We assemble boards that carry both taped surface-mount parts and bare dies, and today each board passes through two machines. We need one floor-standing pick and place machine that does both, to build and sell to lines like ours.

1. Boards: it stands in an IPC-SMEMA-9851 line, board underside 900 mm above the floor, front edge as datum. Boards are 60 to 460 mm wide, up to 510 mm long and 0.5 to 3.5 mm thick.
2. Feeders: it takes two of our carts, each with 32 feeders at 12 mm pitch. Each feeder locates by pins for 5.5 mm holes: one 7.5 mm above its sole, and two at 24 and 37 mm, 125 mm further in. The parts are picked 15 mm short of the inner pins. Feeders run on 24 V.
3. Dies: 300 mm wafers on SEMI G74 film frames. It holds at least eight and changes them unattended.
4. Rate: 10,000 taped chips or 4,000 dies an hour. Placement within 20 microns. Heaviest part 30 g.
5. Space: 1,700 mm wide and 2,700 mm deep at most, carts undocked. Mass up to 2,200 kg.
6. Supply: 400 V three-phase, 4 kW; plant air at 0.6 MPa.
7. Nobody may reach a moving axis or blade.
8. Spent feeder tape must not pile up inside. Dies are sensitive to static.
9. Volume is 50 a year; works cost should stay under 85,000 euros.

We are a machine builder with machining, turning, routing, sheet-metal, welding, printing and assembly shops. Suppliers offer iron, aluminium and mineral castings, extrusions, mouldings, pressings, forgings, heat treatment, coating, circuit boards and standard motion parts.

## Design

**What has to lie under one head**

Feeders, board and wafer must all be within reach of the same head. I put the feeders in front, the conveyor behind them and the wafer at the rear. A wafer magazine beside the conveyor would add at least a 410 mm pallet to a 1,400 mm body and break the 1,700 mm limit, so the magazine stands behind the wafer table.

The wafer could move under a fixed pick point. It would then travel 300 mm each way and add about 300 mm to a machine that is already 2,440 mm deep over its fittings: 2,740, too much. So the wafer stays still. The head goes to the die, and a small ejector follows it underneath on two crossed slides of 310 mm stroke. The nozzle row needs 1,250 mm in y, from 20 mm in front of the pick line to beyond the wafer.

**How many nozzles**

Ten chips at 10,000 an hour leave 3.6 s a cycle. At 1.5 m/s I count 0.8 s for travel, 0.3 s for two pick strokes and 0.2 s for each placement: 3.1 s for ten, or 11,600 an hour. Six nozzles need 2.3 s and give only 9,400; eight give 10,700, with little in hand. Ten dies take longer, about 0.5 s each to find and pick: 7.8 s, or 4,600 an hour.

Nozzles at the feeders' 12 mm pitch would pick all at once, but the spindle bearings are 15 mm across. At 24 mm the row grows from 162 to 216 mm and loses reach at both ends. I take 18 mm: every second nozzle stands over every third feeder, so ten parts come up in two strokes.

Each nozzle has its own linear lift with 60 mm stroke, since each must place alone. Rotation can be shared. Two 30 W servos each turn five spindles by belt. The 36-tooth pulleys are wider than the pitch, so they alternate on two levels. A light spring under each lift gives 1.4 N at the top against a spindle weight of 0.8 N, so the nozzles stay up when power fails.

A 30 g part needs a wide nozzle. A 7 mm cup at 0.8 bar holds 38.5 mm² × 0.08 N/mm² = 3.1 N. At 1.4 g sideways and a friction of 0.3 the part needs 0.29 + 0.41/0.3 = 1.7 N. These nozzles wait in a changer, and while they carry heavy parts the control limits the head to 1.4 g sideways. The fine nozzles, with a 1 mm bore, hold 0.79 mm² × 0.08 N/mm² = 0.063 N. At full acceleration, 36 m/s² with both axes together, a 0.4 g part needs 0.052 N. From there up to 1 g the same limit applies, and 1 g then needs 0.056 N.

**Moving the beam without twisting it**

Beam and head come to an estimated 60 kg. One 2,000 N motor at one end, 644 mm from the middle, would twist the beam with 1,290 N m. If its own rail held the beam square, blocks 176 mm apart would see 7.3 kN. I use a 1,000 N linear motor and an absolute scale at each end instead. Together they give 2,000/60 = 33 m/s², and stop the beam from full speed in 34 mm. If control is lost, the beam brings 68 J and the motors another 30 J over 15 mm; two shock absorbers take 116 J. With the head at one end of its travel, that end's absorber gets about 55 of its 58 J: too close on an estimated mass, so larger ones have to be chosen.

Across the beam, a third linear motor and scale would be best for accuracy. The cost aim decides against it: a 20 mm ball screw with 30 mm lead and a 750 W servo gives 0.9 × 2π × 2.4/0.030 = 450 N continuous. The head and its carriage, about 14 kg, need 200 N at 14 m/s², before the screw's own inertia. I pay for this twice. The screw grows about 11 microns per kelvin at its far end, so the head must keep checking itself against marks on the board. It also turns at 3,000 rpm with 987 mm between bearings, where a plain 20 mm bar would whirl at about 3,900, and a thread somewhat lower. That uses up the usual margin of a fifth, so the screw must change before release, say to a 40 mm lead, which turns at 2,250 rpm and still gives 340 N; full speed is still to be tested.

The beam is a 140 × 110 mm aluminium extrusion. Only the rail lands, the screw's seats and the flank on the saddles are milled.

**A base that stays true**

A mineral casting damps well, but a block of 1,350 × 1,960 × 440 mm weighs 2.8 t. Even half hollow it brings the machine to about 2.3 t. I weld the base from S235: floor, deck and rail seats of 25 mm plate on 15 mm walls, about a tonne. It needs no mould. After stress relief, deck and seats are ground in one piece with the base, so they carry extra stock until then. The Y rails are pushed against dowels. Six feet with 162 mm pads carry about 3.1 kN each on average.

**Boards and wafers**

One servo turns a hexagon shaft that drives both edge belts, so they can't run out of step; the rear pulley slides along it as the width changes. Two screws tied by a belt move the rear rail parallel. Air cylinders lift the board against top guides 4.5 mm above the belts, which puts every board's upper face at the same height whatever its thickness. Magnetic pins on a servo table support its middle.

Wafers lie on aluminium pallets in ten levels of 25 mm. With ten pallets the lift carries about 40 kg, or 400 N. Its 400 W servo on a 10 mm lead gives 735 N, and it has a brake because a ball screw runs back. A slide pulls the pallet onto the table and an air clamp holds it there. The raised magazine stands in the beam's path, so the control lifts it only while the beam is forward.

**Tape, guards and covers**

Spent tape runs down a duct to a pneumatic cutter under each bank. A square blade would meet all 32 tapes at once. Raked by 3 degrees, the edge falls back 0.6 mm per feeder, so it meets about two tapes of 1 mm at a time. The 32 mm cylinder pushes with 306 N; I estimate a need of 210 N, still to be tested. The pieces slide down a chute and drop out behind a flap in front, where a bin has to stand.

Hood and rear door have bolts that open only after the axes have been braked and their torque is off, 0.4 s after a stop. The flaps have switches, and a stop vents the cutters.

At 50 a year press tools don't pay. Covers are 2 mm steel, laser-cut, folded and powder coated, with the front rolled to a large radius. The shaped ends of the front band are printed nylon, and the window is polycarbonate draped over a simple form.

**Cables, assembly and service**

Fourteen motor cables would fill the chains, so the drive for the head's axes rides on the head. Two cables and one air hose reach it, and each nozzle has its own vacuum ejector there. The power and control units sit on two trays that pull out sideways through arches in the base.

Assembly runs upward: base, feeder banks and cutters, push-up, width drive, wafer unit, trays, then beam and head. The cover frame is lowered over these; conveyor rails, chains and covers follow.

**Check against the brief**

- Boards: sizes met, 60 to 460 mm wide, 510 long, 0.4 to 4 thick; height and datum met, with belts at 900 mm and a fixed front rail. Missed: the signal sockets to the neighbouring machines, which the line standard also asks for, are still to be added before release. Their place in the rear skirt and the way of their cables past the magazine's lift have to be worked out.
- Feeders: met for 64 slots. The machine guides and senses the carts but doesn't clamp them, so the clamp has to be on the cart. Each slot has 24 V, with 10 A for each bank. The buyer has yet to tell us whether the carts have a clamp and what the feeders draw. The weak spot is reach: all ten nozzles cover only 369 mm either side of the middle, so some can't serve the five outermost slots at each end.
- Wafers: met, ten.
- Rate: 11,600 chips and 4,600 dies calculated; to be tested. Five nozzles turn together, which costs time when angles differ.
- 20 microns: to be tested; the warming X screw is the main risk. At its far end 2 K make 22 microns, so the time between checks has to be worked out, or the beam needs a scale.
- 30 g: met at 1.4 g, not at full acceleration.
- Space: met in operation, 1,505 mm wide with the screen swung out, 2,440 deep with the rear door shut. The door needs about 500 mm more behind as it swings open. That makes 2,940, over the limit: unless the buyer allows it, the door must become two narrow leaves.
- Mass: 1,900 kg estimated; to be weighed.
- Supply: 400 V met, through a transformer for 200 to 416 V; air pressure met, regulated to 0.45 MPa. 4 kW is an estimate to be tested.
- Guarding: met at hood and door. Missed at the tape flaps, which are open below and have switches but no locks, at the 97 mm high board slots, and at empty feeder slots or an undocked cart. Before release each tape outlet needs a closed and locked bin that fits under a docked cart, each board slot a tunnel over the neighbouring conveyor, and each empty feeder slot a blank feeder; the machine must not run while any of these or a cart is missing, so feeders can be changed only at a stop. The model doesn't have these bins, tunnels and blank feeders or their interlocks yet, nor the signal sockets. Still to be worked out are the bin's size and lock under the cart, the tunnels' length against an arm's reach, and how the machine senses an empty slot.
- Spent tape: cut and led out to a bin that isn't part of the machine yet; cutting force to be tested.
- Static: ioniser, antistatic belts and panes; to be tested. The ioniser hangs in the hood, over a metre in front of the wafer, so the wafer table needs its own, which isn't in the model yet.
- Cost: not costed; the parts list has to be priced against the 85,000 euros. The X screw, welded base, folded covers and single beam serve it.

design.py (build123d, millimetres) builds the pieces and their assembly, and ends with product, the parts list, where each made piece names the folder of its shop programs. Part 1 of 7:

FILE: design.py
"""Hybrid placer for taped parts and bare dies: one gantry, ten nozzles, two feeder banks, a board conveyor and a wafer supply.

x follows the board, y runs from the front face to the rear, z rises from the floor. Bought parts and pieces that repeat are drawn about
their own origin; the others about the datum of their unit (machine, feeder bank, screw axis, head, screen).
"""

import functools
import math
from collections import defaultdict
from contextlib import contextmanager

from build123d import *


# ---- Body
HALF, DEPTH, ROOF = 700, 2100, 1445
SKIRT, WAIST, SEAM, GAP = 110, 600, 6, 1
T, BEND = 2, 2                                   # cover sheet and its inside radius
COLUMN, BAY, FACET, APRON = 535, 465, 33, 178    # columns: end of the flat front, inner face, depth of the chamfer; front of the black panels
KNEE, LEAN, CROWN, BROW = 1285, 39, 1200, 12     # the front leans back above the knee, on the crown radius, into the brow radius
BOARD_LINE, DATUM = 900, 700                     # belt top, and inner face of the fixed conveyor rail

# ---- Welded base
PLATE, WALL = 12, 15
FLOOR, DECK, SEAT = (135, 160), (575.5, 600), (1000.4, 1025)    # deck and seats are 25 plate, ground after welding
BASE_Y, DECK_Y, SEAT_Y, SEAT_X = (40, 2000), (362, 1666), (406, 2028), (564, 674)
INNER_WALL, OUTER_WALL, LEG_WALL = 570, 659, BAY + T
CROSS_WALLS = (DECK_Y[0], 1004, 1620)
TRAY_BAYS, TRAY_ROOM, WALL_WINDOWS, CABLE_HOLE_D = ((400, 980), (1036, 1600)), 470, (-420, -140, 140, 420), 60
CABLE_HOLES = {"rear left": (-520, 1400), "rear right": (520, 1400), "front left": (-380, 580), "front right": (380, 580), "middle": (-60, 715)}
FEET = ((-524, 125), (618, 100), (30, 410), (-615, 1590), (0, 1590), (615, 1590))
FOOT_D, FOOT_STUD, FOOT_PITCH, BOSS_D, BOSS_H = 162, 27, 2, 88, 32

# ---- Cover frame
TUBE, TUBE_WALL, TUBE_R = (20, 40), 4, 6         # the wall takes a whole diameter of an M4 screw
FRAME_X = HALF - T - TUBE[0] / 2
FRAME_GAP = FRAME_X - TUBE[0] / 2 - OUTER_WALL - WALL    # to the base; shims take it up
SILL_Z, WAIST_Z, TOP_Z = 128, 575, ROOF - T - TUBE[1] / 2
SILL_END, TOP_END, PANEL_SEAM = 30, 60, 620
ROOF_RAILS, COVER_SCREWS = (424, 1050, DEPTH - PANEL_SEAM, 1860), (300, 560)
LOWER_POSTS = (SILL_END + 20, 370, 1008, 1630, DEPTH - SILL_END - 20)    # clear of the arches, so that the electric trays pull out

# ---- Covers
VENT_AT, VENT_SIDE, VENT_PITCH, VENT_COUNT = (620, 1000), 10.5, 15.5, (8, 4)
PLUG_AT, PLUG_D = (592, 1086), 33
SILL_SCREWS, SILL_SCREW_Z = (138, 375, 695, 955, 1207, 1542, 1785, 1905), 140
SLOT_Y, SLOT_Z, MASK_Y, MASK_H = (678, 1200), (836, 933), (667, 1213), 66
HOOD_Z, HOOD_END, HOOD_PIN_Y, HOOD_OPEN = 1127, 398, 401, 72
WINDOW_X, WINDOW_Z, WINDOW_R, PANE = 456, (1151, 1402), 16, 3
BAND_Z, BAND_KNEE, BAND_RECESS, SLIT_X, SLIT_Z = 1007, 1060, 45, 413, (1042, 1105)
HANDLE_AT, HANDLE_D = (13, 1089), 20
IONISER_X, IONISER_Y, IONISER_Z = 440, (48, 108), (1152, 1208)
STRUT_X, STRUT_FOOT, STRUT_EYE, CHEEK_T = 516, (143, 1247), (313, 1412), 6    # gas springs and the plates that carry them
DOOR_X, DOOR_TOP, DOOR_OPEN = 260, 1120, 181     # magazine door at the rear
FANS, FAN_Z = (-430, 430), 380
RAIL_Z, PANEL_Z, KICK_SEAM = 526, 275, 181       # lower edges of cross rail and lower panels, seam of the kick panels
FLAP_HALF, FLAP_TOP, FLAP_KNEE, FLAP_BOTTOM, FLAP_OPEN = 168, 354, (145, 275), 182, 156
GRIP_Z, GRIP_SIZE = 404, (122, 59)
TOWER_AT, TOWER_D, TOWER_POLE, TOWER_BASE, TOWER_TIER, TOWER_CAP = (-450, 527), 46, 133, 77, 38, 52
ROOF_LAMPS = ((620, 128), (-620, DEPTH - 128))
ISOLATOR_AT, USB_AT, GAUGE_AT = (650, 699), ((556, 724), (583, 724)), (-664, 667)
SCREEN_AT, SCREEN_TILT, SCREEN_SIZE = (636, -93, 1315), 7, (300, 38, 270)
SCREEN_PIVOT, SCREEN_RANGE, SCREEN_SWING = (24, 60), (-21, 61), 55    # at the swing it is clear of the opening hood
KEY_AT, KEY_PITCH, KEY_SIDE, STOP_AT, PEN_AT = (-113, -109), 26.6, 19, (102, -102), (137, -23)
SHELF_X, SHELF_Y, SHELF_Z = (452, 706), (-148, -26), (1036, 1056)
HOLDER_X, HOLDER_Z, READER_AT, FERRITE_Z = (548, 672), 870, (608, -88, 900), 665
STATION_X, STATION_HALF = -650, 52
SCREEN_LEAD, KEY_LEAD, STATION_LEAD, GROMMET_D = (600, 1265), (628, 932), (STATION_X, 840), 20    # cable holes in the columns
CLAMP_SWITCH_AT = (370, 557)
COLUMN_LUG_AT, HOOD_LUG_AT = (300, 1100), (90, 1290)    # earth lugs on the cheeks
HOOD_BOLT_AT, DOOR_BOLT_Z, BOLT_D, BOLT_STROKE, REAR_STOP_AT = (88, 1214), 1000, 10, 10, (-400, 1060)    # guard locks and second stop button
HOOD_RAIL_Y, CHEEK_BACK = 372, (335, 1375)       # the rail that carries the hinges; the column cheeks leave the head its way to the feeders

# ---- Feeder banks, about the middle of a bank
BANK_X, BANK_HALF, SLOTS, SLOT_PITCH = 237.5, 215.5, 32, 12
POST_Y, POST_Z, APRON_Z, JACK_Z = 50, (800, 1000), (617, 749), 736
FEEDER_Y, FEEDER_Z = (310, 490), (792, 812)
LOCK_Y, LOCATING_Y, LOCK_HOLES, LOCATING_HOLES = 335, 460, (7.5,), (24, 37)    # the feeders' interface, on the banks and the set-up station
SOCKET_AHEAD, SOCKET_UNDER, PICK_Y = 33, 40, LOCATING_Y - 15                   # their plug, from the lock strip and the plate's top; their pick window
DUCT, DUCT_HALF = ((340, 662), (540, 780), (540, 880)), 196                    # spent tape
CUT_Y, CUT_GAP, CUT_STROKE, CUT_RAKE, BLADE = 310, 36, 50, 3, (400, 40, 5.7)   # tape cutter
BLADE_ARM_X, BLADE_ARM_REACH, BLADE_ARM_SCREWS = 160, 71, 25                   # the guided arms under the moving blade's ends
FEEDER_BEAM = (198, 926)                                                       # the light beam over both banks that a lifted feeder breaks

# ---- Gantry
NOZZLE_Y, NOZZLE_REACH = 600, (PICK_Y - 20, 1675)
HEAD_X, X_STROKE, X_LEAD = -120, 900, 30
Y_RAIL_X, MAGNET_X, SADDLE_HALF, SADDLE_T = 588, 644, 130, 20
SECTION_W, SECTION_D, CHANNEL_W, CHANNEL_D, SECTION_WALL = 140, 110, 84, 56, 12
BEAM_HALF, BEAM_FACE, RAIL_SPREAD, SCREW_SINK = 672, 112, 58, 14
CARRIAGE_HALF, CARRIAGE_W, CARRIAGE_T, NUT_AT, MOTOR_PAST = 110, 164, 12, -50, 95
BUFFER_D, BUFFER_H = 20, 24
HEAD_BUFFER, HEAD_BUFFER_Z, BUFFER_BLOCK = (25, 25), 41, (55, 25, 55)
HEAD_LOW_HALF = 102                              # blocks, carriage and head plate keep this narrow below, to clear the saddles while the buffers give
ABSORBER_X, ABSORBER_STROKE, OVERRUN, STOP_BLOCK = 614, 15, 20, (76, 25, 65)    # rails and magnets run on past the absorbers' stroke
CHAIN_W, CHAIN_H, CHAIN_LINK = 50, 32, 36

# ---- Head, about the middle of the raised nozzle tips
TIP_Z, NOZZLES, NOZZLE_PITCH, Z_STROKE = 950, 10, 18, 60
HEAD_HALF, HEAD_BACK, HEAD_Z = 108, (60, 72), (12, 425)
GUIDE_Z, SPINDLE_Z, SPLINE_Z, SWIVEL_Z = (42, 52), (72, 92), (58, 107), 196
SPLINE_D, SPLINE_NUT_D, SPINDLE_BEARING_D, BUSH_D, SHIM_T = 4, 10, 15, 7, 1
SPRING_D, SPRING_WIRE, SPRING_COILS, SPRING_FREE = 6.8, 0.4, 46, 153    # 1.4 N at the top hold a spindle of 0.8 N up without power; 2.7 N at the bottom
SOCKET_D, SOCKET_DEPTH, NOZZLE_BORES = 5, 9, (1, 2)
CUP_D, CUP_DEPTH = 7, 1.5                        # the wide nozzle holds 3 N at 0.8 bar; 30 g at 1.4 g sideways need 1.7 N
R_TEETH, R_BELT_PITCH, R_BELT_T, R_IDLER_D, R_IDLER_Y, R_MOTOR_AT = (16, 36), 2, 1.2, 12, -13.2, (63, 40)
SCAN_STROKE, FOCUS_STROKE, FIDUCIAL_X = 196, 22, 50
MANIFOLD_Y, MANIFOLD_Z, CHEEK_X = (-62, -22), (311, 336), (92, 100)
HEAD_BOARD, IO_BOARD = (170, 80), (160, 100)
VALVE_PLUGS = {"supply": (-40, 30), "valves": (9, -31)}    # middles of the boards' connectors
OUTPUT_PLUGS = {"supply": (-55, 40), "bus": (-20, 40), "tower": (-56, -41), "valves": (-34, -41), "front lamp": (-15, -41), "rear lamp": (-2, -41),
                "left fan": (11, -41), "right fan": (24, -41), "ioniser": (37, -41), "station lamp": (50, -41)}

# ---- Conveyor and push-up
WIDTH, LEAST_WIDTH, RAIL_T, RAIL_HALF = 460, 60, 8, 692
IDLER_D, DRIVE_D, EDGE_BELT, BELT_RIM, DRIVE_AT, HEX = 24, 32, (3, 1), 0.8, (500, 828), 10
WIDTH_X, WIDTH_Z, STAND_X, STAND_T, SMALL_LEAD = 420, 665, 330, 6, 10
STAND_HALF, FIXED_FOOT, MOVING_FOOT, ENTRY = 30, 80, 66, (57, 5, 20)    # entry guides: length, and depth and length of their flare
CLAMP_STROKE, CLAMP_GAP = 5, 4.5                 # the clamps lift boards of 0.4 to 4 against the top guides
PUSH_STROKE, PUSH_Y, PUSH_Z, PUSH_IDLER_AT = 40, 930, (730, 738), (40, 850)
TENSION_D, TAKE_UP, END_TAKE_UP, WIDTH_IDLER_AT = 24, 7, (-3, 5), (340, 674)    # idlers in slots tighten the belts
PUSH_SCREW_X, PUSH_GUIDE, PUSH_MOTOR_Y, PUSH_PINS = 170, (100, 970), 800, (-160, 0, 160)
BOARD_X = -420
PULLEY_TEETH, BELT_PITCH, BELT_T = (20, 30), 3, 1.6

# ---- Wafer supply
WAFER_Y, PULL_STROKE, EJECTOR_STROKE, EJECTOR_LIFT, NEEDLE_STROKE = 1450, 440, 310, 17, 3
PALLET, PALLET_Z, LEVELS, LOADED, LEVEL_PITCH = (410, 390, 6), 879, 10, 5, 25    # the top level's pallet is on the table
FRAME_D, FRAME_FLATS, FRAME_T, TAPE_T = (350, 400), 380, 1.5, 0.2    # film frame for a 300 mm wafer, SEMI G74
RIDGE_D, RIDGE_H, RING_D, RING_T, LUG_R = (324, 332), 8, (352, 378), 6, 212
NOTCH, RAMP, PALLET_STOP_X, STOP_RECESS = 2.2, (8, 1.5), -120, 12    # V-notches; lead-in of slots and ledges; the stop behind the table
TABLE_X, TABLE_Y, TABLE_TOP, EJECTOR_RAIL_X = 208, (1246, 1662), 867, 290
LIFT_X, LIFT_Z, LIFT_RANGE, LIFT_LEAD, MAGAZINE_Z = -275, 510, (-25, 225), 10, (624, 915)

# ---- Standard parts
PITCH = {2: 0.4, 2.5: 0.45, 3: 0.5, 4: 0.7, 5: 0.8, 6: 1, 8: 1.25, 10: 1.5}
CLEARANCE = {2: 2.4, 2.5: 2.9, 3: 3.4, 4: 4.5, 5: 5.5, 6: 6.6, 8: 9, 10: 11}
COUNTERBORE = {2: 4.5, 2.5: 5, 3: 6.5, 4: 8, 5: 10, 6: 11, 8: 14}
LENGTHS = (4, 5, 6, 8, 10, 12, 16, 20, 25, 30, 35, 40, 45, 50, 55, 60, 70, 80)
CAP, BUTTON = "Cap screw", "Button screw"
HEADS = {CAP: ("ISO4762", {2: 3.8, 2.5: 4.5, 3: 5.5, 4: 7, 5: 8.5, 6: 10, 8: 13, 10: 16}), BUTTON: ("ISO7380", {3: 5.7, 4: 7.6, 5: 9.5, 6: 10.5})}
GUIDES = {15: dict(w=15, h=15, block=(61, 34, 28), holes=26, screw=4), 25: dict(w=23, h=22, block=(84, 48, 36), holes=35, screw=6)}
SERVOS = {28: dict(pilot=20, circle=33, screw=2.5, flange=4, shaft=(5, 22)), 40: dict(pilot=30, circle=46, screw=4, flange=5, shaft=(8, 28)),
          60: dict(pilot=50, circle=70, screw=5, flange=7, shaft=(14, 30)), 80: dict(pilot=70, circle=90, screw=6, flange=8, shaft=(19, 35))}
DOWEL, LEAD_IN = (6, 20), 0.4
FLOAT = 0.02                                     # play of an outer ring that slides in its seat (G7)
TIGHT, BOND = 0.01, 0.02                         # interference of a ring on a ground journal (k5); play of one that is set in retaining compound
CLINCH = {3: (4.2, 6.3, 1.5), 4: (5.4, 7.9, 2), 6: (8.7, 11, 4)}    # shank, body, height
LOCK_NUTS = {6: (10, 5.2, 7), 8: (13, 6.8, 9.2)}                    # across flats, height of the hexagon and over the insert
INSERT_LONG = 8
SLIDE_BLOCK, SLIDE_H = 60, 28                    # ball-screw slide units: square carriage, height

SHEET, STEEL, ALU, STAINLESS = "steel DC01", "mild steel S235", "aluminium 6061-T6", "stainless steel 304"
WHITE, BLACK, CHARCOAL, BLUE, BASE_GREY = "#dcdcda paint", "#242526 paint", "#303234 paint", "#1f2c85 paint", "#1b1c1d paint"
BRIGHT, ANODISED, ZINC, BLACKENED, DARK, IVORY = "aluminium", "#19191a anodised", "zinc steel", "blackened steel", "black plastic", "#e4e2dc plastic"

UP, DOWN, RIGHT, LEFT, REAR, FRONT = (0, 0, 1), (0, 0, -1), (1, 0, 0), (-1, 0, 0), (0, 1, 0), (0, -1, 0)
SIDES, HERE, CUT = (-1, 1), Location(), Mode.SUBTRACT
ACROSS = {"X": (Plane.YZ, RIGHT), "Y": (Plane.XZ, REAR), "Z": (Plane.XY, UP)}


# ======== Sketches and features

def pm(half, middle=0):
    """The two ends of a span about its middle."""
    return middle - half, middle + half


def grid(us, vs):
    return [(u, v) for u in us for v in vs]


def row(count, pitch, middle=0):
    return [middle + (k - (count - 1) / 2) * pitch for k in range(count)]


def polar(r, degrees):
    return r * math.cos(math.radians(degrees)), r * math.sin(math.radians(degrees))


def outline(points):
    """A closed sketch through corners (u, v), or (u, v, radius) where they are rounded."""
    corners, ends = [Vector(p[0], p[1]) for p in points], []
    for k, here in enumerate(corners):
        r = points[k][2] if len(points[k]) > 2 else 0
        back, on = (corners[k - 1] - here).normalized(), (corners[(k + 1) % len(corners)] - here).normalized()
        half = math.acos(max(-1, min(1, back.dot(on)))) / 2
        reach = r / math.tan(half)
        ends.append((here + back * reach, here + (back + on).normalized() * (r / math.sin(half) - r), here + on * reach) if r else (here,))
    edges = []
    for before, corner in zip(ends[-1:] + ends, ends):
        if (corner[0] - before[-1]).length > 1e-6:
            edges.append(Edge.make_line(before[-1], corner[0]))
        if len(corner) == 3:
            edges.append(Edge.make_three_point_arc(*corner))
    return Face(Wire(edges))


def rect(us, vs, r=0):
    return outline([(us[0], vs[0], r), (us[1], vs[0], r), (us[1], vs[1], r), (us[0], vs[1], r)])


def disc(d, at=(0, 0)):
    return Face(Wire.make_circle(d / 2, Plane(Vector(*at))))


def oblong(a, b, d):
    """A slot between two centres."""
    (u, v), r = (b[0] - a[0], b[1] - a[1]), d / 2
    return Pos(a) * Rot(0, 0, math.degrees(math.atan2(v, u))) * rect((-r, math.hypot(u, v) + r), pm(r), r)


def hexagon(across_flats):
    return outline([polar(across_flats / math.sqrt(3), 60 * k) for k in range(6)])


def both_halves(points):
    """Corners of an outline that is symmetric about u = 0, from those of its right half."""
    return [*points, *[(-p[0], *p[1:]) for p in reversed(points)]]


def inset(path, depth):
    """The path moved to its left by depth, with the radii that its corners then have."""
    corners = [Vector(p[0], p[1]) for p in path]
    lefts = [Vector(a.Y - b.Y, b.X - a.X).normalized() for a, b in zip(corners, corners[1:])]
    moved = []
    for p, here, before, after in zip(path, corners, lefts[:1] + lefts, lefts + lefts[-1:]):
        there = here + (before + after) * (depth / (1 + before.dot(after)))
        moved.append((there.X, there.Y, *[r - math.copysign(depth, before.cross(after).Z) for r in p[2:]]))
    return moved


def bent(path, t=T, r=None):
    """Section of a folded sheet that lies to the left of the path. A corner is bent on the inside radius r, unless it gives the path's own radius."""
    face = [path[0][:2]]
    for a, b, c in zip(path, path[1:], path[2:]):
        turns_left = (b[0] - a[0]) * (c[1] - b[1]) > (b[1] - a[1]) * (c[0] - b[0])
        face.append(b if len(b) > 2 else (*b, (r or t) + t * turns_left))
    face.append(path[-1][:2])
    return outline(face + inset(face, t)[::-1])


def belt_line(wheels, t, out):
    """The line round wheels (u, v, radius), anticlockwise, so far out in a belt of thickness t; a negative radius is an idler on the belt's back."""
    circles = [(Vector(u, v), r + out if r > 0 else r - t + out) for u, v, r in wheels]
    normals = [math.atan2((b - a).Y, (b - a).X) - math.acos((ra - rb) / (b - a).length) for (a, ra), (b, rb) in zip(circles, circles[1:] + circles[:1])]
    edges = []
    for k, (centre, r) in enumerate(circles):
        start, end = normals[k - 1], normals[k]
        sweep = (end - start) % math.tau if r > 0 else -((start - end) % math.tau)
        rim = [centre + Vector(math.cos(a), math.sin(a)) * r for a in (start, start + sweep / 2, end)]
        following, rf = circles[(k + 1) % len(circles)]
        edges += [Edge.make_three_point_arc(*rim), Edge.make_line(rim[2], following + Vector(math.cos(end), math.sin(end)) * rf)]
    return Wire(edges)


def prism(sketches, axis, span, mode=Mode.ADD):
    """Extrudes sketches that are drawn across an axis (X: y, z; Y: x, z; Z: x, y) over a span of it."""
    plane, way = ACROSS[axis]
    start = Plane(Vector(way) * min(span), plane.x_dir, plane.z_dir)
    extrude([start * s for s in (sketches if isinstance(sketches, list) else [sketches])], amount=abs(span[1] - span[0]), dir=way, mode=mode)


def block(xs, ys, zs, mode=Mode.ADD):
    prism(rect(xs, ys), "Z", zs, mode)


def rod(d, axis, span, at=(0, 0), mode=Mode.ADD):
    prism(disc(d, at), axis, span, mode)


def lathe(profile, mode=Mode.ADD):
    """Revolves corners (radius, z) about z."""
    revolve(Plane.XZ * outline(profile), Axis.Z, mode=mode)


def ring(outer, inner, span):
    lathe([(inner / 2, span[0]), (outer / 2, span[0]), (outer / 2, span[1]), (inner / 2, span[1])])


def frame_at(origin, z, x=None):
    """A place with its z, and its x, along these ways."""
    return Plane(origin, x or (RIGHT if abs(z[0]) < 0.9 else REAR), z).location


def heading(place, way):
    """A way given in a place's frame, as the machine sees it."""
    return tuple(round(v, 6) for v in (place * Pos(way)).position - place.position)


def point(place, at=(0, 0, 0)):
    return tuple(round(v, 4) for v in (place * Pos(at)).position)


# ======== Parts list: pieces, their copies, their screws and the order of assembly

PIECES, SHAPES, PLACES, BODY = {}, {}, defaultdict(list), {}
HOLES, DRILLED, BLANKS = defaultdict(dict), defaultdict(list), {}
JOINS, JOINTS, STOPS, LOOPS, COUPLES, DRIVES, SPRINGS, CABLES = ([] for _ in range(8))
STEPS, PUT_IN, DRAWING = [[]], {}, []


def listed(name, facts):
    def register(function):
        @functools.cache
        @functools.wraps(function)
        def make():
            DRAWING.append(name)
            shape = function()
            DRAWING.pop()
            return shape
        PIECES[name], SHAPES[name] = facts, make
        return make
    return register


def made(name, material, finish, **facts):
    return listed(name, dict(folder=name.lower().replace(" ", "_").replace("-", "_"), material=material, finish=finish, **facts))


def bought(name, what, finish, grams=None, **facts):
    return listed(name, dict(bought=what, finish=finish, **({"grams": grams} if grams else {}), **facts))


def thread(d, start, end, male=True, pitch=None):
    return {"male": male, "d": d, "pitch": pitch or PITCH[d], "from": list(start), "to": list(end)}


def piece_of(copy):
    return copy.rpartition("-")[0]


def place_of(copy):
    return PLACES[piece_of(copy)][int(copy.rpartition("-")[2]) - 1]


def step(copies, way):
    """A step of the assembly: from one side, along a path of several moves, or laid in place."""
    how = {"in_place": way} if isinstance(way, str) else {"path": way} if isinstance(way, list) else {"from": way}
    STEPS[-1].append({"put": copies, **how})


def fit(piece, at=HERE, way=UP, body="frame", **joined):
    """Puts a copy in place from the side given, or together with the one before (way None); weld=[...] and the like name what it is joined to."""
    PLACES[piece].append(at)
    copy = f"{piece}-{len(PLACES[piece])}"
    BODY[copy] = body
    STEPS[-1][-1]["put"].append(copy) if way is None else step([copy], way)
    PUT_IN[copy] = STEPS[-1], STEPS[-1][-1]
    JOINS.extend([copy, other, how] for how, others in joined.items() for other in others)
    return copy


@contextmanager
def bench(name, way):
    """What is fitted inside is built aside, and then goes in as one."""
    STEPS.append([])
    yield
    steps = STEPS.pop()
    STEPS[-1].append({"group": name, "steps": steps})
    step(["@" + name], way)


def hole(copy, kind, d, at, way, depth):
    """Lists a hole, given in the machine's frame, for the piece of this copy: plain, a seat for a fit, or tapped for a screw that enters so deep."""
    back = place_of(copy).inverse()
    key = (kind, d, tuple(round(v, 3) for v in point(back, at)), tuple(round(v, 4) for v in heading(back, way)))
    HOLES[piece_of(copy)][key] = max(depth, HOLES[piece_of(copy)].get(key, 0))


def clinch_nut(d, sheet, at, out):
    """Presses a nut into the back of a sheet, on the bench before that sheet goes in."""
    (steps, own), name = PUT_IN[sheet], sheet + " with nuts"
    if sheet in own["put"]:
        steps.insert(next(k for k, s in enumerate(steps) if s is own), {"group": name, "steps": [{"put": [sheet], "from": UP}]})
        own["put"][own["put"].index(sheet)] = "@" + name
    STEPS.append(next(s["steps"] for s in steps if s.get("group") == name))
    fit(f"Clinch nut M{d}", frame_at(at, tuple(out), Plane(at, z_dir=out).x_dir), tuple(out), BODY[sheet], press=[sheet])
    STEPS.pop()


def screws(head, d, through, into, seats, way, grip, bite=None, sunk=0, frame=None, then=None, sheet=0):
    """Screws with their heads on these seats, driven along way (both in the frame of the first copy they pass) through grip of metal; those on
    moving axes get thread locker. sunk: depth of the counterbore; then: the rest of their way in, where it isn't straight;
    sheet: thickness of a piece that is too thin to tap, and has clinch nuts."""
    through = [through] if isinstance(through, str) else through
    frame = place_of(through[0]) if frame is None else frame
    length = next(n for n in LENGTHS if n >= grip + (max(sheet + CLINCH[d][2], bite or 0) if sheet else bite or 1.4 * d))
    name, along, copies = f"{head} M{d}x{length}", Vector(heading(frame, way)).normalized(), []
    PIECES[name], SHAPES[name] = {"bought": f"{HEADS[head][0]} M{d}x{length}",
                                  "finish": ZINC if head == BUTTON else "blackened steel"}, functools.partial(make_screw, head, d, length)
    way_in = [tuple(-along * (length + 5)), *then] if then else tuple(-along)
    for at in (Vector(point(frame, s)) for s in seats):
        copies.append(fit(name, frame_at(at, tuple(-along), Plane(at, z_dir=along).x_dir), None if copies else way_in, BODY[into]))
        for copy in through:
            hole(copy, "plain", CLEARANCE[d], at, along, grip)
        if sunk:
            hole(through[0], "plain", COUNTERBORE[d], at - along * sunk, along, sunk)
        if sheet:
            hole(into, "plain", CLINCH[d][0], at + along * grip, along, sheet)
            clinch_nut(d, into, at + along * (grip + sheet), along)
        else:
            hole(into, "tapped", d, at + along * grip, along, length - grip)
    return copies


def seat(d, at, way, depth):
    """Lists a bore of the piece being drawn that takes a fit; it is entered along way, over a lead-in chamfer."""
    HOLES[DRAWING[-1]]["seat", d, at, way] = depth


def plain_hole(d, at, way, depth):
    HOLES[DRAWING[-1]]["plain", d, at, way] = depth


def tap(d, at, way, depth):
    HOLES[DRAWING[-1]]["tapped", d, at, way] = depth


def drill_holes():
    """Last feature of a piece: its seats, and the holes that the parts list asks of it. Tapped holes go through thin walls, and are blind in thick ones."""
    name, part, cutters = DRAWING[-1], BuildPart._get_context().part, []
    BLANKS[name] = part
    for (kind, d, at, way), depth in HOLES[name].items():
        at, way = Vector(at), Vector(way).normalized()
        corners, drilled = [(0, 0), (d / 2, 0), (d / 2, depth), (0, depth)], depth
        if kind == "seat":
            corners[1:2] = [(d / 2 + LEAD_IN, 0), (d / 2, LEAD_IN)]
        if kind == "tapped":
            wall = min(s for p, _ in part.find_intersection_points(Axis(at, way)) if (s := (p - at).dot(way)) > 0.1)
            core, depth = d - PITCH[d], math.ceil(depth + 2 * PITCH[d])
            drilled = depth + math.ceil(2 * PITCH[d])
            if wall < drilled + 0.3 * core + 1.5:
                depth = drilled = round(wall, 3)
                corners = [(0, 0), (d / 2, 0), (d / 2, wall), (0, wall)]
            else:
                corners = [(0, 0), (d / 2, 0), (d / 2, depth), (core / 2, depth), (core / 2, drilled), (0, drilled + 0.3 * core)]
            if "bought" in PIECES[name]:
                PIECES[name].setdefault("threads", []).append(thread(d, at, at + way * depth, male=False))
        DRILLED[name].append(dict(kind=kind, d=d, at=at, along=way, depth=depth, drilled=drilled))
        cutters.append(Solid.revolve(Plane.XZ * outline(corners), 360, Axis.Z).moved(Plane(at, z_dir=way).location))
    if cutters:
        add(cutters, mode=CUT)


def dowels(through, into, spots, way, grip, frame=None):
    """Pins that locate one piece on another: they slide through the first, and are pressed into the second."""
    frame = place_of(through) if frame is None else frame
    along = Vector(heading(frame, way))
    for k, at in enumerate(Vector(point(frame, s)) for s in spots):
        fit("Dowel", frame_at(at + along * (grip - DOWEL[1] / 2), tuple(along)), None if k else tuple(-along), BODY[into], press=[into])
        hole(through, "seat", DOWEL[0] + 0.02, at, along, grip)
        hole(into, "seat", DOWEL[0] - 0.02, at + along * grip, along, PLATE)


def pegs(host, spots, out, proud):
    """Dowels that are pressed into a piece and stand proud of it, at places of the machine: a rail is pushed against them, or a piece set over them."""
    out, deep = Vector(out), DOWEL[1] - proud
    for k, at in enumerate(map(Vector, spots)):
        fit("Dowel", frame_at(at - out * deep, tuple(out)), None if k else tuple(out), BODY[host], press=[host])
        hole(host, "seat", DOWEL[0] - 0.02, at, -out, deep + 2)


@bought("Dowel", "ISO2338 6x20", "steel")
def make_dowel():
    d, long = DOWEL
    with BuildPart() as p:
        lathe([(0, 0), (d / 2 - 0.3, 0), (d / 2, 1.2), (d / 2, long - 1.2), (d / 2 - 0.3, long), (0, long)])
    return p.part


def clinch(d):
    @bought(f"Clinch nut M{d}", f"CLINCH M{d}", ZINC)
    def make():
        shank, body, high = CLINCH[d]
        with BuildPart() as p:
            lathe([(d / 2, -0.9), (shank / 2, -0.9), (shank / 2, 0), (body / 2, 0), (body / 2, high), (d / 2, high)])
        return p.part
    return make


make_clinch_nut_m3, make_clinch_nut_m4, make_clinch_nut_m6 = clinch(3), clinch(4), clinch(6)


def lock_nut(d):
    @bought(f"Lock nut M{d}", f"ISO7040 M{d}", ZINC)
    def make():
        flats, high, over = LOCK_NUTS[d]
        with BuildPart() as p:
            prism(hexagon(flats), "Z", (0, high))
            lathe([(0, high), (0.47 * flats, high), (0.4 * flats, over), (0, over)])
            rod(d, "Z", (0, over), mode=CUT)
        return p.part
    return make


make_lock_nut_m6, make_lock_nut_m8 = lock_nut(6), lock_nut(8)


def brass_insert(d):
    @bought(f"Insert M{d}", f"INSERT M{d}x{INSERT_LONG}", "brass")
    def make():
        with BuildPart() as p:
            ring(d + 1, d, (-INSERT_LONG, 0))
        return p.part
    return make


make_insert_m4, make_insert_m5 = brass_insert(4), brass_insert(5)


def fit_inserts(d, host, spots, way):
    """Brass threads in a sintered piece, at places of the machine."""
    out = tuple(-Vector(way))
    for at in spots:
        hole(host, "plain", d + 1, at, way, INSERT_LONG + 4)
    return [fit(f"Insert M{d}", frame_at(at, out), out, BODY[host], press=[host]) for at in spots]


def joint(name, kind, on, at, axis, span=None, **more):
    """The joint that carries the body of the same name."""
    JOINTS.append({"name": name, "type": kind, "on": on, "moves": name, "at": at, "axis": axis, **({"range": span} if span else {}), **more})


def stops(name, low, high):
    """The copies that meet at the two ends of a joint's range."""
    span = next(j["range"] for j in JOINTS if j["name"] == name)
    STOPS.extend({"joint": name, "at": at, "between": pair} for at, pair in zip(span, (low, high)) if pair)


def drive(name, by, rated, peak, speed, **more):
    DRIVES.append({"joint": name, "by": by, "rated": round(rated, 2), "peak": round(peak, 2), "speed": speed, **more})


def thrust(torque, lead):
    """Newtons from a ball screw of this lead, at 90% efficiency."""
    return 0.9 * math.tau * torque * 1000 / lead


@functools.cache
def make_screw(head, d, length):
    r, tip = HEADS[head][1][d] / 2, min(0.12 * d, 0.6)
    crown, high = ([(r, 0.9 * d), (r - 0.1 * d, d)], d) if head == CAP else ([(r, 0.08 * d), (0.8 * r, 0.32 * d), (0.52 * r, 0.52 * d)], 0.52 * d)
    with BuildPart() as p:
        lathe([(0, -length), (d / 2 - tip, -length), (d / 2, tip - length), (d / 2, 0), (r, 0), *crown, (0, high)])
        prism(hexagon((0.8 if head == CAP else 0.62) * d), "Z", (0.45 * high, high), CUT)
    return p.part


# ======== Base: a painted steel weldment on six levelling feet

@made("Floor plate", STEEL, BASE_GREY)
def make_floor_plate():
    out, bay = OUTER_WALL + WALL, LEG_WALL + PLATE
    with BuildPart() as p:
        prism(outline(both_halves([(bay, DECK_Y[0]), (bay, BASE_Y[0]), (out, BASE_Y[0], 5), (out, BASE_Y[1], 5)])), "Z", FLOOR)
        prism([rect(pm(190, x), ys, 40) for x in pm(250) for ys in ((500, 900), (1110, 1500))], "Z", FLOOR, CUT)    # cooling air
        prism([disc(FOOT_STUD + 5, at) for at in FEET], "Z", FLOOR, CUT)
        prism([disc(10, (x, DECK_Y[0])) for x in pm(bay)], "Z", FLOOR, CUT)    # reliefs for the corners of the leg walls
        drill_holes()
    return p.part


@made("Foot boss", STEEL, BASE_GREY)
def make_foot_boss():
    with BuildPart() as p:
        lathe([(FOOT_STUD / 2, 0), (BOSS_D / 2 - 1, 0), (BOSS_D / 2, 1), (BOSS_D / 2, BOSS_H), (FOOT_STUD / 2, BOSS_H)])
    return p.part


@bought("Levelling foot", "levelling foot M27x2, pad 162", "#0c0c0c paint", 3200, threads=[thread(FOOT_STUD, (0, 0, 76), (0, 0, 146), pitch=FOOT_PITCH)])
def make_levelling_foot():
    with BuildPart() as p:
        lathe([(0, 0), (FOOT_D / 2, 0, 3), (FOOT_D / 2 - 3, 42, 6), (FOOT_D / 2 - 26, 60, 6), (0, 60)])
        prism(hexagon(50), "Z", (60, 76))
        rod(FOOT_STUD, "Z", (76, 146))
    return p.part


@bought("Foot locknut", "hexagon nut M27x2", ZINC, 170, threads=[thread(FOOT_STUD, (0, 0, 0), (0, 0, -21), False, FOOT_PITCH)])
def make_foot_locknut():
    with BuildPart() as p:
        prism(hexagon(48), "Z", (-21, 0))
        rod(FOOT_STUD, "Z", (-21, 0), mode=CUT)
    return p.part


def side_wall():
    """A wall of the two box frames that carry the beam: arches for the electric trays, an opening for the conveyor, windows for cables."""
    low, top = FLOOR[1], SEAT[0]
    arches = [corner for a, b in TRAY_BAYS for corner in ((a, low), (a, TRAY_ROOM, 50), (b, TRAY_ROOM, 50), (b, low))]
    prism(outline([(BASE_Y[0] + 20, low), *arches, (BASE_Y[1], low), (BASE_Y[1], top), (SEAT_Y[0], top), (SEAT_Y[0], 780, 40), (290, 590, 40),
                   (BASE_Y[0] + 20, 590, 20)]), "X", (0, WALL))
    windows = (((640, 1245), (785, 950)), ((1310, 1600), (640, 930)), ((1690, 1930), (640, 930)), ((1690, 1930), (220, 560)), ((120, 330), (220, 520)),
               ((560, 1245), (635, 725)))
    prism([rect(ys, zs, 30) for ys, zs in windows], "X", (0, WALL), CUT)


@made("Inner wall", STEEL, BASE_GREY)
def make_inner_wall():
    with BuildPart() as p:
        side_wall()
    return p.part


@made("Outer wall", STEEL, BASE_GREY)
def make_outer_wall():
    with BuildPart() as p:
        side_wall()
        drill_holes()
    return p.part


def cross_wall():
    prism(rect(pm(INNER_WALL), (FLOOR[1], DECK[0])), "Y", (0, WALL))
    prism([rect(pm(105, x), (230, 500), 40) for x in WALL_WINDOWS], "Y", (0, WALL), CUT)


@made("Front wall", STEEL, BASE_GREY)
def make_front_wall():
    with BuildPart() as p:
        cross_wall()
        drill_holes()
    return p.part


@made("Cross wall", STEEL, BASE_GREY)
def make_cross_wall():
    with BuildPart() as p:
        cross_wall()
    return p.part


@made("Leg wall", STEEL, BASE_GREY)
def make_leg_wall():
    with BuildPart() as p:
        prism(rect((BASE_Y[0] + 10, DECK_Y[0]), (SKIRT, WAIST - SEAM)), "X", (0, PLATE))
        drill_holes()
    return p.part


@made("Column post", STEEL, BASE_GREY)
def make_column_post():
    with BuildPart() as p:
        prism(outline([(T, SKIRT + 8), (BASE_Y[0], SKIRT + 8), (BASE_Y[0], FLOOR[1]), (130, FLOOR[1]), (BASE_Y[0], WAIST - 10), (T, WAIST - 10)]), "X", (0, PLATE))
        drill_holes()
    return p.part


@made("Front tie", STEEL, BASE_GREY)
def make_front_tie():
    with BuildPart() as p:
        prism(rect(pm(LEG_WALL), (RAIL_Z - 30, DECK[1])), "Y", (APRON + T, APRON + T + PLATE))
        prism([disc(14, (x, CLAMP_SWITCH_AT[1])) for x in pm(CLAMP_SWITCH_AT[0])], "Y", (APRON + T, APRON + T + PLATE), CUT)
        drill_holes()
    return p.part


@made("Deck", STEEL, BASE_GREY)
def make_deck():
    with BuildPart() as p:
        prism(rect(pm(INNER_WALL), DECK_Y), "Z", DECK)    # the top is ground after welding, and left bare
        prism([rect(pm(200), (PUSH_MOTOR_Y - 25, PUSH_GUIDE[1] + 28), 20), rect(pm(160), (1300, 1580), 40), *[disc(CABLE_HOLE_D, at) for at in CABLE_HOLES.values()]], "Z",
              DECK, CUT)
        drill_holes()
    return p.part


@made("Rail seat", STEEL, BASE_GREY)
def make_rail_seat():
    with BuildPart() as p:
        prism(rect(SEAT_X, SEAT_Y), "Z", SEAT)    # the top and the scale's edge are ground after welding
        drill_holes()
    return p.part


def turned_round(side, y=DEPTH / 2):
    """The right side's place, or the left's: turned about the upright through the middle."""
    return HERE if side > 0 else Pos(0, 2 * y, 0) * Rot(0, 0, 180)


def beside(side, x, t):
    """Place of a plate of thickness t whose inner face lies x from the middle."""
    return Pos(x if side > 0 else -x - t, 0, 0)


@bought("Cable bush", "rubber edge sleeve for a hole of 60", "black rubber", material="rubber")
def make_cable_bush():
    with BuildPart() as p:
        ring(CABLE_HOLE_D - 0.1, CABLE_HOLE_D - 5, DECK)
    return p.part


def fit_base():
    floor = fit("Floor plate")
    bosses = [fit("Foot boss", Pos(*at, FLOOR[0] - BOSS_H), DOWN, weld=[floor]) for at in FEET]
    crosses = [fit("Cross wall" if k else "Front wall", Pos(0, y, 0), weld=[floor]) for k, y in enumerate(CROSS_WALLS)]
    legs = [fit("Leg wall", beside(s, LEG_WALL, PLATE), weld=[floor, crosses[0]]) for s in SIDES]
    fit("Front tie", weld=legs)
    for s in SIDES:
        fit("Column post", beside(s, COLUMN + 4, PLATE), FRONT, weld=[floor])
    inner = [fit("Inner wall", beside(s, INNER_WALL, WALL), weld=[floor, *crosses]) for s in SIDES]
    deck = fit("Deck", weld=[*inner, *crosses])
    for s, wall in zip(SIDES, inner):
        outer = fit("Outer wall", beside(s, OUTER_WALL, WALL), weld=[floor])
        fit("Rail seat", turned_round(s, sum(SEAT_Y) / 2), weld=[wall, outer])
    for at in CABLE_HOLES.values():
        fit("Cable bush", Pos(at), glue=[deck])
    for boss in bosses:
        with bench("foot under " + boss, DOWN):
            fit("Levelling foot", place_of(boss) * Pos(0, 0, BOSS_H - FLOOR[0]))
            fit("Foot locknut", place_of(boss))


# ======== Feeder banks

OUT_OF_BASE = [(0, 0, -200), (0, 100, 0), (1300, 0, 0)]    # from under the deck, through the arches
SLOT_XS = row(SLOTS, SLOT_PITCH)


@made("Bank side", ALU, ANODISED)
def make_bank_side():
    low, high = POST_Z
    with BuildPart() as p:
        prism(outline([(APRON + T, DECK[1]), (560, DECK[1]), (560, 880, 10), (330, 880, 20), (270, high, 10), (POST_Y, high), (POST_Y, low), (APRON + T, 680, 10)]),
              "X", (0, PLATE))
        prism(rect((430, 525), (625, 690), 20), "X", (0, PLATE), CUT)
        plain_hole(6, (0, *FEEDER_BEAM), RIGHT, PLATE)
        drill_holes()
    return p.part


@made("Feeder plate", ALU, ANODISED)
def make_feeder_plate():
    with BuildPart() as p:
        block(pm(BANK_HALF), FEEDER_Y, FEEDER_Z)
        prism([rect(pm(3.5, x), (360, 440), 3.2) for x in SLOT_XS], "Z", (FEEDER_Z[1] - 3, FEEDER_Z[1]), CUT)    # keel grooves
        drill_holes()
    return p.part


def pin_strip(half, xs, depth, height, rows):
    """A bright strip with the holes that the feeders' locating pins enter."""
    block(pm(half), (0, depth), (0, height))
    for x, z in grid(xs, rows):
        plain_hole(5.5, (x, 0, z), REAR, depth)


@made("Lock strip", "steel C45", "nickel")
def make_lock_strip():
    with BuildPart() as p:
        pin_strip(BANK_HALF - 8, SLOT_XS, 12, 15, LOCK_HOLES)
        drill_holes()
    return p.part


@made("Locating strip", "steel C45", "nickel")
def make_locating_strip():
    with BuildPart() as p:
        pin_strip(BANK_HALF - 8, SLOT_XS, 12, 45, LOCATING_HOLES)
        drill_holes()
    return p.part


@bought("Feeder sockets", "feeder socket strip, 32 x 4 poles, 24 V", DARK, 900)
def make_feeder_sockets():
    with BuildPart() as p:
        block(pm(BANK_HALF - 8), (0, 30), (-40, 0))
        prism([rect(pm(3, x), (-32, -8)) for x in SLOT_XS], "Y", (0, 8), CUT)
        drill_holes()
    return p.part


@made("Socket grille", STAINLESS, "stainless steel")
def make_socket_grille():
    with BuildPart() as p:
        prism(rect(pm(BANK_HALF - 8), (-39, -1), 2), "Y", (-T, 0))
        prism([rect(pm(4.5, x), (-36, -4), 1) for x in SLOT_XS], "Y", (-T, 0), CUT)
        drill_holes()
    return p.part


@made("Guide comb", STAINLESS, "stainless steel")
def make_guide_comb():
    with BuildPart() as p:
        prism(rect(pm(BANK_HALF - 2), (0, 44)), "Z", (0, T))
        prism([outline([(x - 4.2, 0), (x + 4.2, 0), (x + 3, 22), (x - 3, 22)]) for x in SLOT_XS], "Z", (0, T), CUT)    # the feeders slide between the fingers
        drill_holes()
    return p.part


@made("Bank bar", ALU, ANODISED)
def make_bank_bar():
    with BuildPart() as p:
        prism(rect((0, 15), (-25, 0)), "X", pm(BANK_HALF))
        drill_holes()
    return p.part


@made("Guard bar", STAINLESS, "stainless steel")
def make_guard_bar():
    with BuildPart() as p:
        rod(14, "X", pm(BANK_HALF))
        drill_holes()
    return p.part


@bought("Feeder sensor", "through-beam sensor for lifted feeders, 24 V", IVORY, 40)
def make_feeder_sensor():
    with BuildPart() as p:
        prism(rect((0, 36), pm(13), 2), "Y", (-12, 0))
        drill_holes()
    return p.part


@bought("Feeder receiver", "receiver of the through-beam sensor for lifted feeders, 24 V", IVORY, 30)
def make_feeder_receiver():
    with BuildPart() as p:
        prism(rect((-24, 0), pm(13), 2), "Y", (-12, 0))
        drill_holes()
    return p.part


@made("Apron", SHEET, BLACK)
def make_apron():
    with BuildPart() as p:
        prism(bent([(FEEDER_Y[0] - 12, APRON_Z[1]), (APRON, APRON_Z[1]), (APRON, APRON_Z[0])]), "X", pm(BANK_HALF - 2))
        prism(rect(pm(BANK_HALF + PLATE - 1), (APRON_Z[0], 670)), "Y", (APRON, APRON + T))
        drill_holes()
    return p.part


@bought("Apron socket", "panel jack M8 for a dump station, 24 V", "nickel", 6, threads=[thread(8, (0, 0, -T), (0, 0, -14))])
def make_apron_socket():
    with BuildPart() as p:
        lathe([(0, -14), (4, -14), (4, 0), (7, 0), (7, 2), (6, 3), (3, 3), (3, -8), (0, -8)])
    return p.part


@made("Post cover", SHEET, BLACK)
def make_post_cover():
    with BuildPart() as p:
        prism(rect(pm(BANK_X - BANK_HALF), (POST_Z[0] + 18, POST_Z[1]), 1), "Y", (POST_Y - T, POST_Y))
        drill_holes()
    return p.part


@made("Cart guide", STAINLESS, "stainless steel")
def make_cart_guide():
    with BuildPart() as p:
        prism(rect((0, PLATE), pm(8), 1), "Y", (-6, 0))
        drill_holes()
    return p.part


@bought("Cart switch", "magnetic switch that senses the feeder cart, 24 V", IVORY, 30)
def make_cart_switch():
    with BuildPart() as p:
        prism(rect((0, PLATE), pm(18), 3), "Y", (-7, 0))
        drill_holes()
    return p.part


@bought("Hood pad", "rubber bumper 10 x 7", "black rubber", material="rubber")
def make_hood_pad():
    with BuildPart() as p:
        rod(10, "Z", (0, BAND_Z - POST_Z[1]))
    return p.part


CUTTER_BORE, CUTTER_LONG, CUTTER_TABLE, CUT_PLAY = 32, 110, 14, 0.05
CUT_Z = DECK[1] + CUTTER_BORE + 7.5 + BLADE[2]    # the plane in which the blades pass each other
BAFFLE_Y, BAR_SCREWS = CUT_Y - BLADE[2] - 1, row(4, 97)
BLADE_SINK, BLADE_SINKS = (9, 2.7, 0.5), [(x, BAFFLE_Y - CUT_Y - 7.5) for x in row(4, 126)]    # counterbores: across, deep, radius at the floor
BLADE_ARM_Z = (DECK[1] + GUIDES[15]["block"][2], CUT_Z - BLADE[2])
BLADE_ARM_T, CUTTER_SPAN = BLADE_ARM_Z[1] - BLADE_ARM_Z[0], pm((CUT_STROKE + GUIDES[15]["block"][0]) / 2, -CUT_STROKE / 2)


@made("Tape duct", SHEET, BLACK)
def make_tape_duct():
    """Takes the spent tape from the feeders' noses, and leads it forward under the feeder plate to the cutter."""
    with BuildPart() as p:
        prism(bent(DUCT[::-1]), "X", pm(DUCT_HALF))
        drill_holes()
    return p.part


@made("Tape baffle", SHEET, BLACK)
def make_tape_baffle():
    """Turns the tape down between the blades."""
    with BuildPart() as p:
        prism(bent([(BAFFLE_Y + 62, CUT_Z + 92), (BAFFLE_Y, CUT_Z + 44), (BAFFLE_Y, CUT_Z + BLADE[2] + 1)]), "X", pm(DUCT_HALF))
        drill_holes()
    return p.part


@made("Cutter blade", "tool steel O1", "steel")
def make_cutter_blade():
    """About the middle of its edge, with the cutting face on z = 0."""
    (long, wide, t), (d, deep, floor_r) = BLADE, BLADE_SINK
    with BuildPart() as p:
        block(pm(long / 2), (-wide, 0), (0, t))
        drill_holes()
        prism([disc(d, spot) for spot in BLADE_SINKS], "Z", (0, deep), CUT)    # the moving blade passes under the fixed one's screw heads
        fillet([e for e in p.edges().filter_by(GeomType.CIRCLE).filter_by_position(Axis.Z, deep - 0.1, deep + 0.1) if e.radius > d / 2 - 0.1], floor_r)
        prism(outline([(0, 0), (0, t), (-t, t)]), "X", pm(long / 2), CUT)
    return p.part


@made("Blade arm", STEEL, BLACKENED)
def make_blade_arm():
    """About the middle of its two screws in the blade; it reaches back over its guide block."""
    wide, tail = BLADE_ARM_SCREWS + 8, GUIDES[15]["holes"] / 2 + 8
    with BuildPart() as p:
        prism(outline(both_halves([(wide, -9, 3), (wide, 9, 10), (tail, BLADE_ARM_REACH - tail, 10), (tail, BLADE_ARM_REACH + tail, 3)])), "Z",
              (-BLADE_ARM_T, 0))
        drill_holes()
    return p.part


def fit_tape_way(at, between):
    """Fixed blade, baffle and duct of a bank, on bars between its sides."""
    (y0, z0), (y1, z1), (_, top) = DUCT
    with bench(f"fixed blade {len(PLACES['Tape baffle']) + 1}", DOWN):
        bar = fit("Bank bar", at * Pos(0, BAFFLE_Y, CUT_Z + CUT_PLAY + BLADE[2]) * Rot(180, 0, 0))
        blade = fit("Cutter blade", at * Pos(0, CUT_Y, CUT_Z + CUT_PLAY), DOWN)
        screws(BUTTON, 4, blade, bar, [(*spot, BLADE_SINK[1]) for spot in BLADE_SINKS], UP, BLADE[2] - BLADE_SINK[1])
        screws(BUTTON, 4, fit("Tape baffle", at, REAR), bar, [(x, -T, -9) for x in BAR_SCREWS], REAR, T, frame=place_of(bar))
    between(bar)
    with bench(f"tape duct {len(PLACES['Tape duct']) + 1}", REAR):
        duct = fit("Tape duct", at)
        upper = fit("Bank bar", at * Pos(0, y1 + T, top - 35), REAR)
        screws(BUTTON, 4, duct, upper, [(x, -T, -9) for x in BAR_SCREWS], REAR, T, frame=place_of(upper))
        lower = fit("Bank bar", at * Pos(0, y0, z0) * Rot(math.degrees(math.atan2(z1 - z0, y1 - y0)), 0, 0) * Pos(0, 40, -T), DOWN)
        screws(BUTTON, 4, duct, lower, [(x, 7.5, T) for x in pm(63)], DOWN, T, frame=place_of(lower))
    between(upper)
    between(lower)

def fit_cutter(side, name):
    """The moving blade, pushed in the middle by its cylinder and carried by a ball guide at each end; the rake lets it cut two tapes at a time."""
    blade_at = Pos(side * BANK_X, CUT_Y + CUT_GAP, CUT_Z) * Rot(180, 0, 0) * Rot(0, 0, CUT_RAKE)
    bolt_line = BLADE[1] - 5
    at = frame_at((side * BANK_X, CUT_Y + CUT_GAP + bolt_line + CUTTER_TABLE / 2 + CUTTER_LONG, DECK[1] + CUTTER_BORE / 2 + 4), FRONT)
    case, table = fit_air_slide("Cutter cylinder", CUT_STROKE, at, UP, "frame", name)
    screws(CAP, 6, case, "Deck-1", [(x, CUTTER_BORE / 2 - 11, z) for x, z in grid(pm(24), (10, 36))], FRONT, CUTTER_BORE - 7, sunk=15)
    arms = []
    for x in pm(BLADE_ARM_X):
        arm_at = Pos(point(blade_at, (x, -bolt_line, BLADE[2])))
        along = frame_at((*point(arm_at, (0, BLADE_ARM_REACH, 0))[:2], DECK[1]), UP, REAR)
        rider = fit_guide("Cutter rail", 15, CUTTER_SPAN, along, "Deck-1", [0], name, UP)
        arms.append(fit("Blade arm", arm_at, UP, name))
        screw_to_blocks(arms[-1], rider, 15, BLADE_ARM_T)
    blade = fit("Cutter blade", blade_at, UP, name)
    for arm, x in zip(arms, pm(BLADE_ARM_X)):
        screws(CAP, 5, blade, arm, [(u, -bolt_line, 0) for u in pm(BLADE_ARM_SCREWS, x)], UP, BLADE[2])
    screws(CAP, 5, blade, table, [(x, -bolt_line, 0) for x in pm(20)], UP, BLADE[2])


def fit_bank(side):
    at = Pos(side * BANK_X, 0, 0)
    fit_cutter(side, "right cutter" if side > 0 else "left cutter")
    feet = [(side * BANK_X + s * (BANK_HALF + PLATE / 2), 470, DECK[1]) for s in SIDES]
    pegs("Deck-1", feet, UP, DOWEL[1] / 2)
    with bench(f"feeder bank {side}", [(0, 0, 11), (0, -30, 0), (0, 0, 600)]):
        plate = fit("Feeder plate", at)
        for name, y in (("Lock strip", LOCK_Y), ("Locating strip", LOCATING_Y)):
            strip = fit(name, at * Pos(0, y, FEEDER_Z[1]))
            screws(CAP, 4, plate, strip, [(x, y + 6, FEEDER_Z[0]) for x in pm(200)], UP, FEEDER_Z[1] - FEEDER_Z[0])
        sockets = fit("Feeder sockets", at * Pos(0, LOCK_Y - SOCKET_AHEAD, FEEDER_Z[0]), DOWN)
        screws(CAP, 4, sockets, plate, [(x, 20, -20) for x in pm(180)], UP, 20, sunk=20)
        grille = fit("Socket grille", place_of(sockets), FRONT)
        screws(BUTTON, 3, grille, sockets, [(x, -T, -20) for x in pm(200)], REAR, T)
        cheeks = [fit("Bank side", at * beside(s, BANK_HALF, PLATE), (s, 0, 0)) for s in SIDES]

        def between(copy, d, spots):
            """Screws through both sides into the ends of a cross piece."""
            for s, cheek in zip(SIDES, cheeks):
                screws(CAP, d, cheek, copy, [(s * (BANK_HALF + PLATE), y, z) for y, z in spots], (-s, 0, 0), PLATE, frame=at)

        def bar_between(bar):
            between(bar, 4, [point(place_of(bar), (0, 7.5, -dz))[1:] for dz in (6.5, 18.5)])

        for s, cheek, foot in zip(SIDES, cheeks, feet):
            dowels(cheek, plate, [(s * (BANK_HALF + PLATE), y, sum(FEEDER_Z) / 2) for y in (FEEDER_Y[0] + 12, FEEDER_Y[1] - 10)], (-s, 0, 0), PLATE, at)
            hole(cheek, "seat", DOWEL[0] + 0.02, foot, UP, PLATE)
        between(plate, 6, [(y, sum(FEEDER_Z) / 2) for y in (355, 445)])
        fit_tape_way(at, bar_between)
        bars = [fit("Bank bar", at * Pos(0, y, z), way) for y, z, way in ((APRON + T, APRON_Z[1] - 4, FRONT), (245, 942, UP), (88, 990, UP))]
        for bar in bars:
            bar_between(bar)
        for bar in bars[1:]:
            comb = fit("Guide comb", place_of(bar) * Pos(0, -28, 0))
            screws(BUTTON, 4, comb, bar, [(x, 35.5, T) for x in row(4, 126)], DOWN, T)
        between(fit("Guard bar", at * Pos(0, 228, 917), FRONT), 6, [(228, 917)])
    for cheek in cheeks:
        screws(CAP, 6, "Deck-1", cheek, [(point(place_of(cheek))[0] + PLATE / 2, y, DECK[0]) for y in (400, 540)], UP, DECK[1] - DECK[0], then=OUT_OF_BASE)
    outer, inner = cheeks[::-side]
    for cheek in cheeks:
        guide = fit("Cart guide", place_of(cheek) * Pos(0, POST_Y, POST_Z[0] + 9), FRONT)
        screws(BUTTON, 3, guide, cheek, [(PLATE / 2, -6, 0)], REAR, 6)
    for z in (870, 916):
        switch = fit("Cart switch", place_of(outer) * Pos(0, POST_Y, z), FRONT)
        screws(CAP, 3, switch, outer, [(PLATE / 2, -4, dz) for dz in pm(12)], REAR, 4, sunk=3)
    fit("Hood pad", place_of(outer) * Pos(PLATE / 2, POST_Y + 14, POST_Z[1]), glue=[outer])
    beam_y, beam_z = FEEDER_BEAM
    sensor = fit("Feeder receiver" if side > 0 else "Feeder sensor", at * Pos(side * BANK_HALF, beam_y + 6, beam_z), FRONT)
    screws(CAP, 3, outer, sensor, [(side * (BANK_HALF + PLATE), beam_y, z) for z in pm(7, beam_z)], (-side, 0, 0), PLATE, frame=at)
    apron = fit("Apron", at, FRONT)
    screws(BUTTON, 4, apron, bars[0], [(x, APRON, JACK_Z) for x in BAR_SCREWS], REAR, T)
    jack = at * frame_at((0, APRON, JACK_Z), FRONT)
    fit("Apron socket", jack, FRONT)
    hole(apron, "plain", CLEARANCE[8], point(jack), REAR, T)
    hole(bars[0], "tapped", 8, point(jack, (0, 0, -T)), REAR, 12)
    for s, cheek in zip(SIDES, cheeks):
        screws(BUTTON, 4, apron, cheek, [(s * (BANK_HALF + PLATE / 2), APRON, APRON_Z[0] + 20)], REAR, T)
    return inner


def fit_banks():
    middle = [fit_bank(s) for s in SIDES]
    cover = fit("Post cover", way=FRONT)
    for s, cheek in zip(SIDES, middle):
        screws(BUTTON, 3, cover, cheek, [(s * (BANK_X - BANK_HALF - PLATE / 2), POST_Y - T, z) for z in (830, 972)], REAR, T)


# ======== Bought drive parts

def rail_section(size, play=0):
    w, h = GUIDES[size]["w"] / 2 + play, GUIDES[size]["h"]
    return outline(both_halves([(w, 0), (w, 0.4 * h), (w - 2, 0.5 * h), (w - 2, 0.65 * h), (w, 0.75 * h), (w, h + play)]))


def guide_rail(name, size, span):
    """A profile rail along x."""
    @bought(name, f"rail of a linear ball guide, size {size}", "steel", round((span[1] - span[0]) * {15: 1.45, 25: 3.2}[size]))
    def make():
        with BuildPart() as p:
            prism(rail_section(size), "X", span)
            drill_holes()
        return p.part
    return make


def guide_block(size, grams):
    @bought(f"Guide block {size}", f"interchangeable block of a linear ball guide, size {size}, preloaded", "steel", grams)
    def make():
        long, wide, high = GUIDES[size]["block"]
        with BuildPart() as p:
            block(pm(long / 2 - 9), pm(wide / 2), (5, high))
            block(pm(long / 2), pm(wide / 2 - 0.5), (5, high - 1))    # end caps with their wipers
            prism(rail_section(size, 0.04), "X", pm(long / 2), CUT)
            drill_holes()
        return p.part
    return make


make_guide_block_15, make_guide_block_25 = guide_block(15, 180), guide_block(25, 510)


def fit_guide(rail, size, span, at, bed, blocks, body, way, datum=0):
    """A rail, screwed down at every hole; its blocks are then run on from its end. datum: the side on which it is pushed against three pins."""
    g, long = GUIDES[size], span[1] - span[0]
    if datum:
        pegs(bed, [point(at, (x, datum * (g["w"] + DOWEL[0]) / 2, 0)) for x in row(3, 60 * (long // 120 - 1), sum(span) / 2)], heading(at, UP), 4)
    copy, sunk = fit(rail, at, way, BODY[bed]), g["screw"] + 2
    screws(CAP, g["screw"], copy, bed, [(x, 0, g["h"] - sunk) for x in row(int((long - 24) // 60) + 1, 60, sum(span) / 2)], DOWN, g["h"] - sunk, sunk=sunk)
    run_on = [heading(at, (span[1] - blocks[0] + g["block"][0], 0, 0))]
    return [fit(f"Guide block {size}", at * Pos(x, 0, 0), None if k else run_on, body) for k, x in enumerate(blocks)]


def screw_to_blocks(plate, blocks, size, thick, sunk=0):
    g = GUIDES[size]
    for copy in blocks:
        seats = [(x, y, g["block"][2] + thick - sunk) for x, y in grid(pm(g["holes"] / 2), pm(g["holes"] / 2))]
        screws(CAP, g["screw"], plate, copy, seats, DOWN, thick - sunk, bite=g["screw"], sunk=sunk, frame=place_of(copy))


@bought("Buffer", "urethane end buffer 20 x 24, with a steel sleeve", "#c98a2b plastic", 12)
def make_buffer():
    with BuildPart() as p:
        lathe([(0, 0), (BUFFER_D / 2, 0), (BUFFER_D / 2, BUFFER_H, 2), (0, BUFFER_H)])
        drill_holes()
    return p.part


def fit_buffers(at, bed, span):
    """Buffers just beyond both ends of a span along x."""
    copies = [fit("Buffer", at * Pos(x + s * BUFFER_D / 2, 0, 0), heading(at, UP), BODY[bed]) for s, x in zip(SIDES, span)]
    for copy in copies:
        screws(CAP, 6, copy, bed, [(0, 0, BUFFER_H - 8)], DOWN, BUFFER_H - 8, sunk=8)
    return copies


SERVO_SOCKET = {}


def servo(name, what, size, long, grams):
    """Case and shaft of an encoder servo; the flange's face lies at z = 0 and the shaft points up."""
    s = SERVOS[size]
    d, out = s["shaft"]
    shaft_grams, SERVO_SOCKET[name] = round(0.0062 * d * d * (0.7 * long + out)), (0, -size / 2, -0.89 * long)

    @bought(name, what, "#202122 paint", grams - shaft_grams)
    def make_case():
        h, free = size / 2, s["circle"] / math.sqrt(8) - HEADS[CAP][1][s["screw"]] / 2 - 0.8
        with BuildPart() as p:
            prism(rect(pm(h), pm(h), 2), "Z", (-s["flange"], 0))
            prism([rect(pm(h), pm(free), 1), rect(pm(free), pm(h), 1)], "Z", (-0.78 * long, -s["flange"]))
            rod(1.9 * free, "Z", (-long, -0.78 * long))    # encoder
            block(pm(size / 6), (-h, 0), pm(0.08 * long, -0.89 * long))    # keyed socket for power, encoder and brake
            rod(s["pilot"] - 0.04, "Z", (0, 2.5))
            rod(d + 0.1, "Z", (-0.7 * long, 2.5), mode=CUT)
            drill_holes()
        return p.part

    @bought(name + " shaft", what, "steel", shaft_grams)
    def make_shaft():
        with BuildPart() as p:
            lathe([(0, -0.7 * long), (d / 2, -0.7 * long), (d / 2, out - 0.5), (d / 2 - 0.5, out), (0, out)])
        return p.part
    return make_case, make_shaft


make_x_servo, make_x_servo_shaft = servo("X servo", "AC servo motor with absolute encoder, 200 V 750 W, 2.4 N m", 80, 115, 2800)
make_lift_servo, make_lift_servo_shaft = servo("Lift servo", "AC servo motor with absolute encoder and 24 V spring brake, 200 V 400 W, 1.3 N m", 80, 140, 2900)
make_conveyor_servo, make_conveyor_servo_shaft = servo("Conveyor servo", "AC servo motor with absolute encoder, 200 V 200 W, 0.64 N m", 60, 78, 950)
make_push_up_servo, make_push_up_servo_shaft = servo("Push-up servo", "AC servo motor with absolute encoder and 24 V spring brake, 200 V 100 W, 0.32 N m", 40, 108, 720)
make_turn_servo, make_turn_servo_shaft = servo("Turn servo", "servo motor with absolute encoder, 48 V 30 W, 0.095 N m", 28, 58, 160)
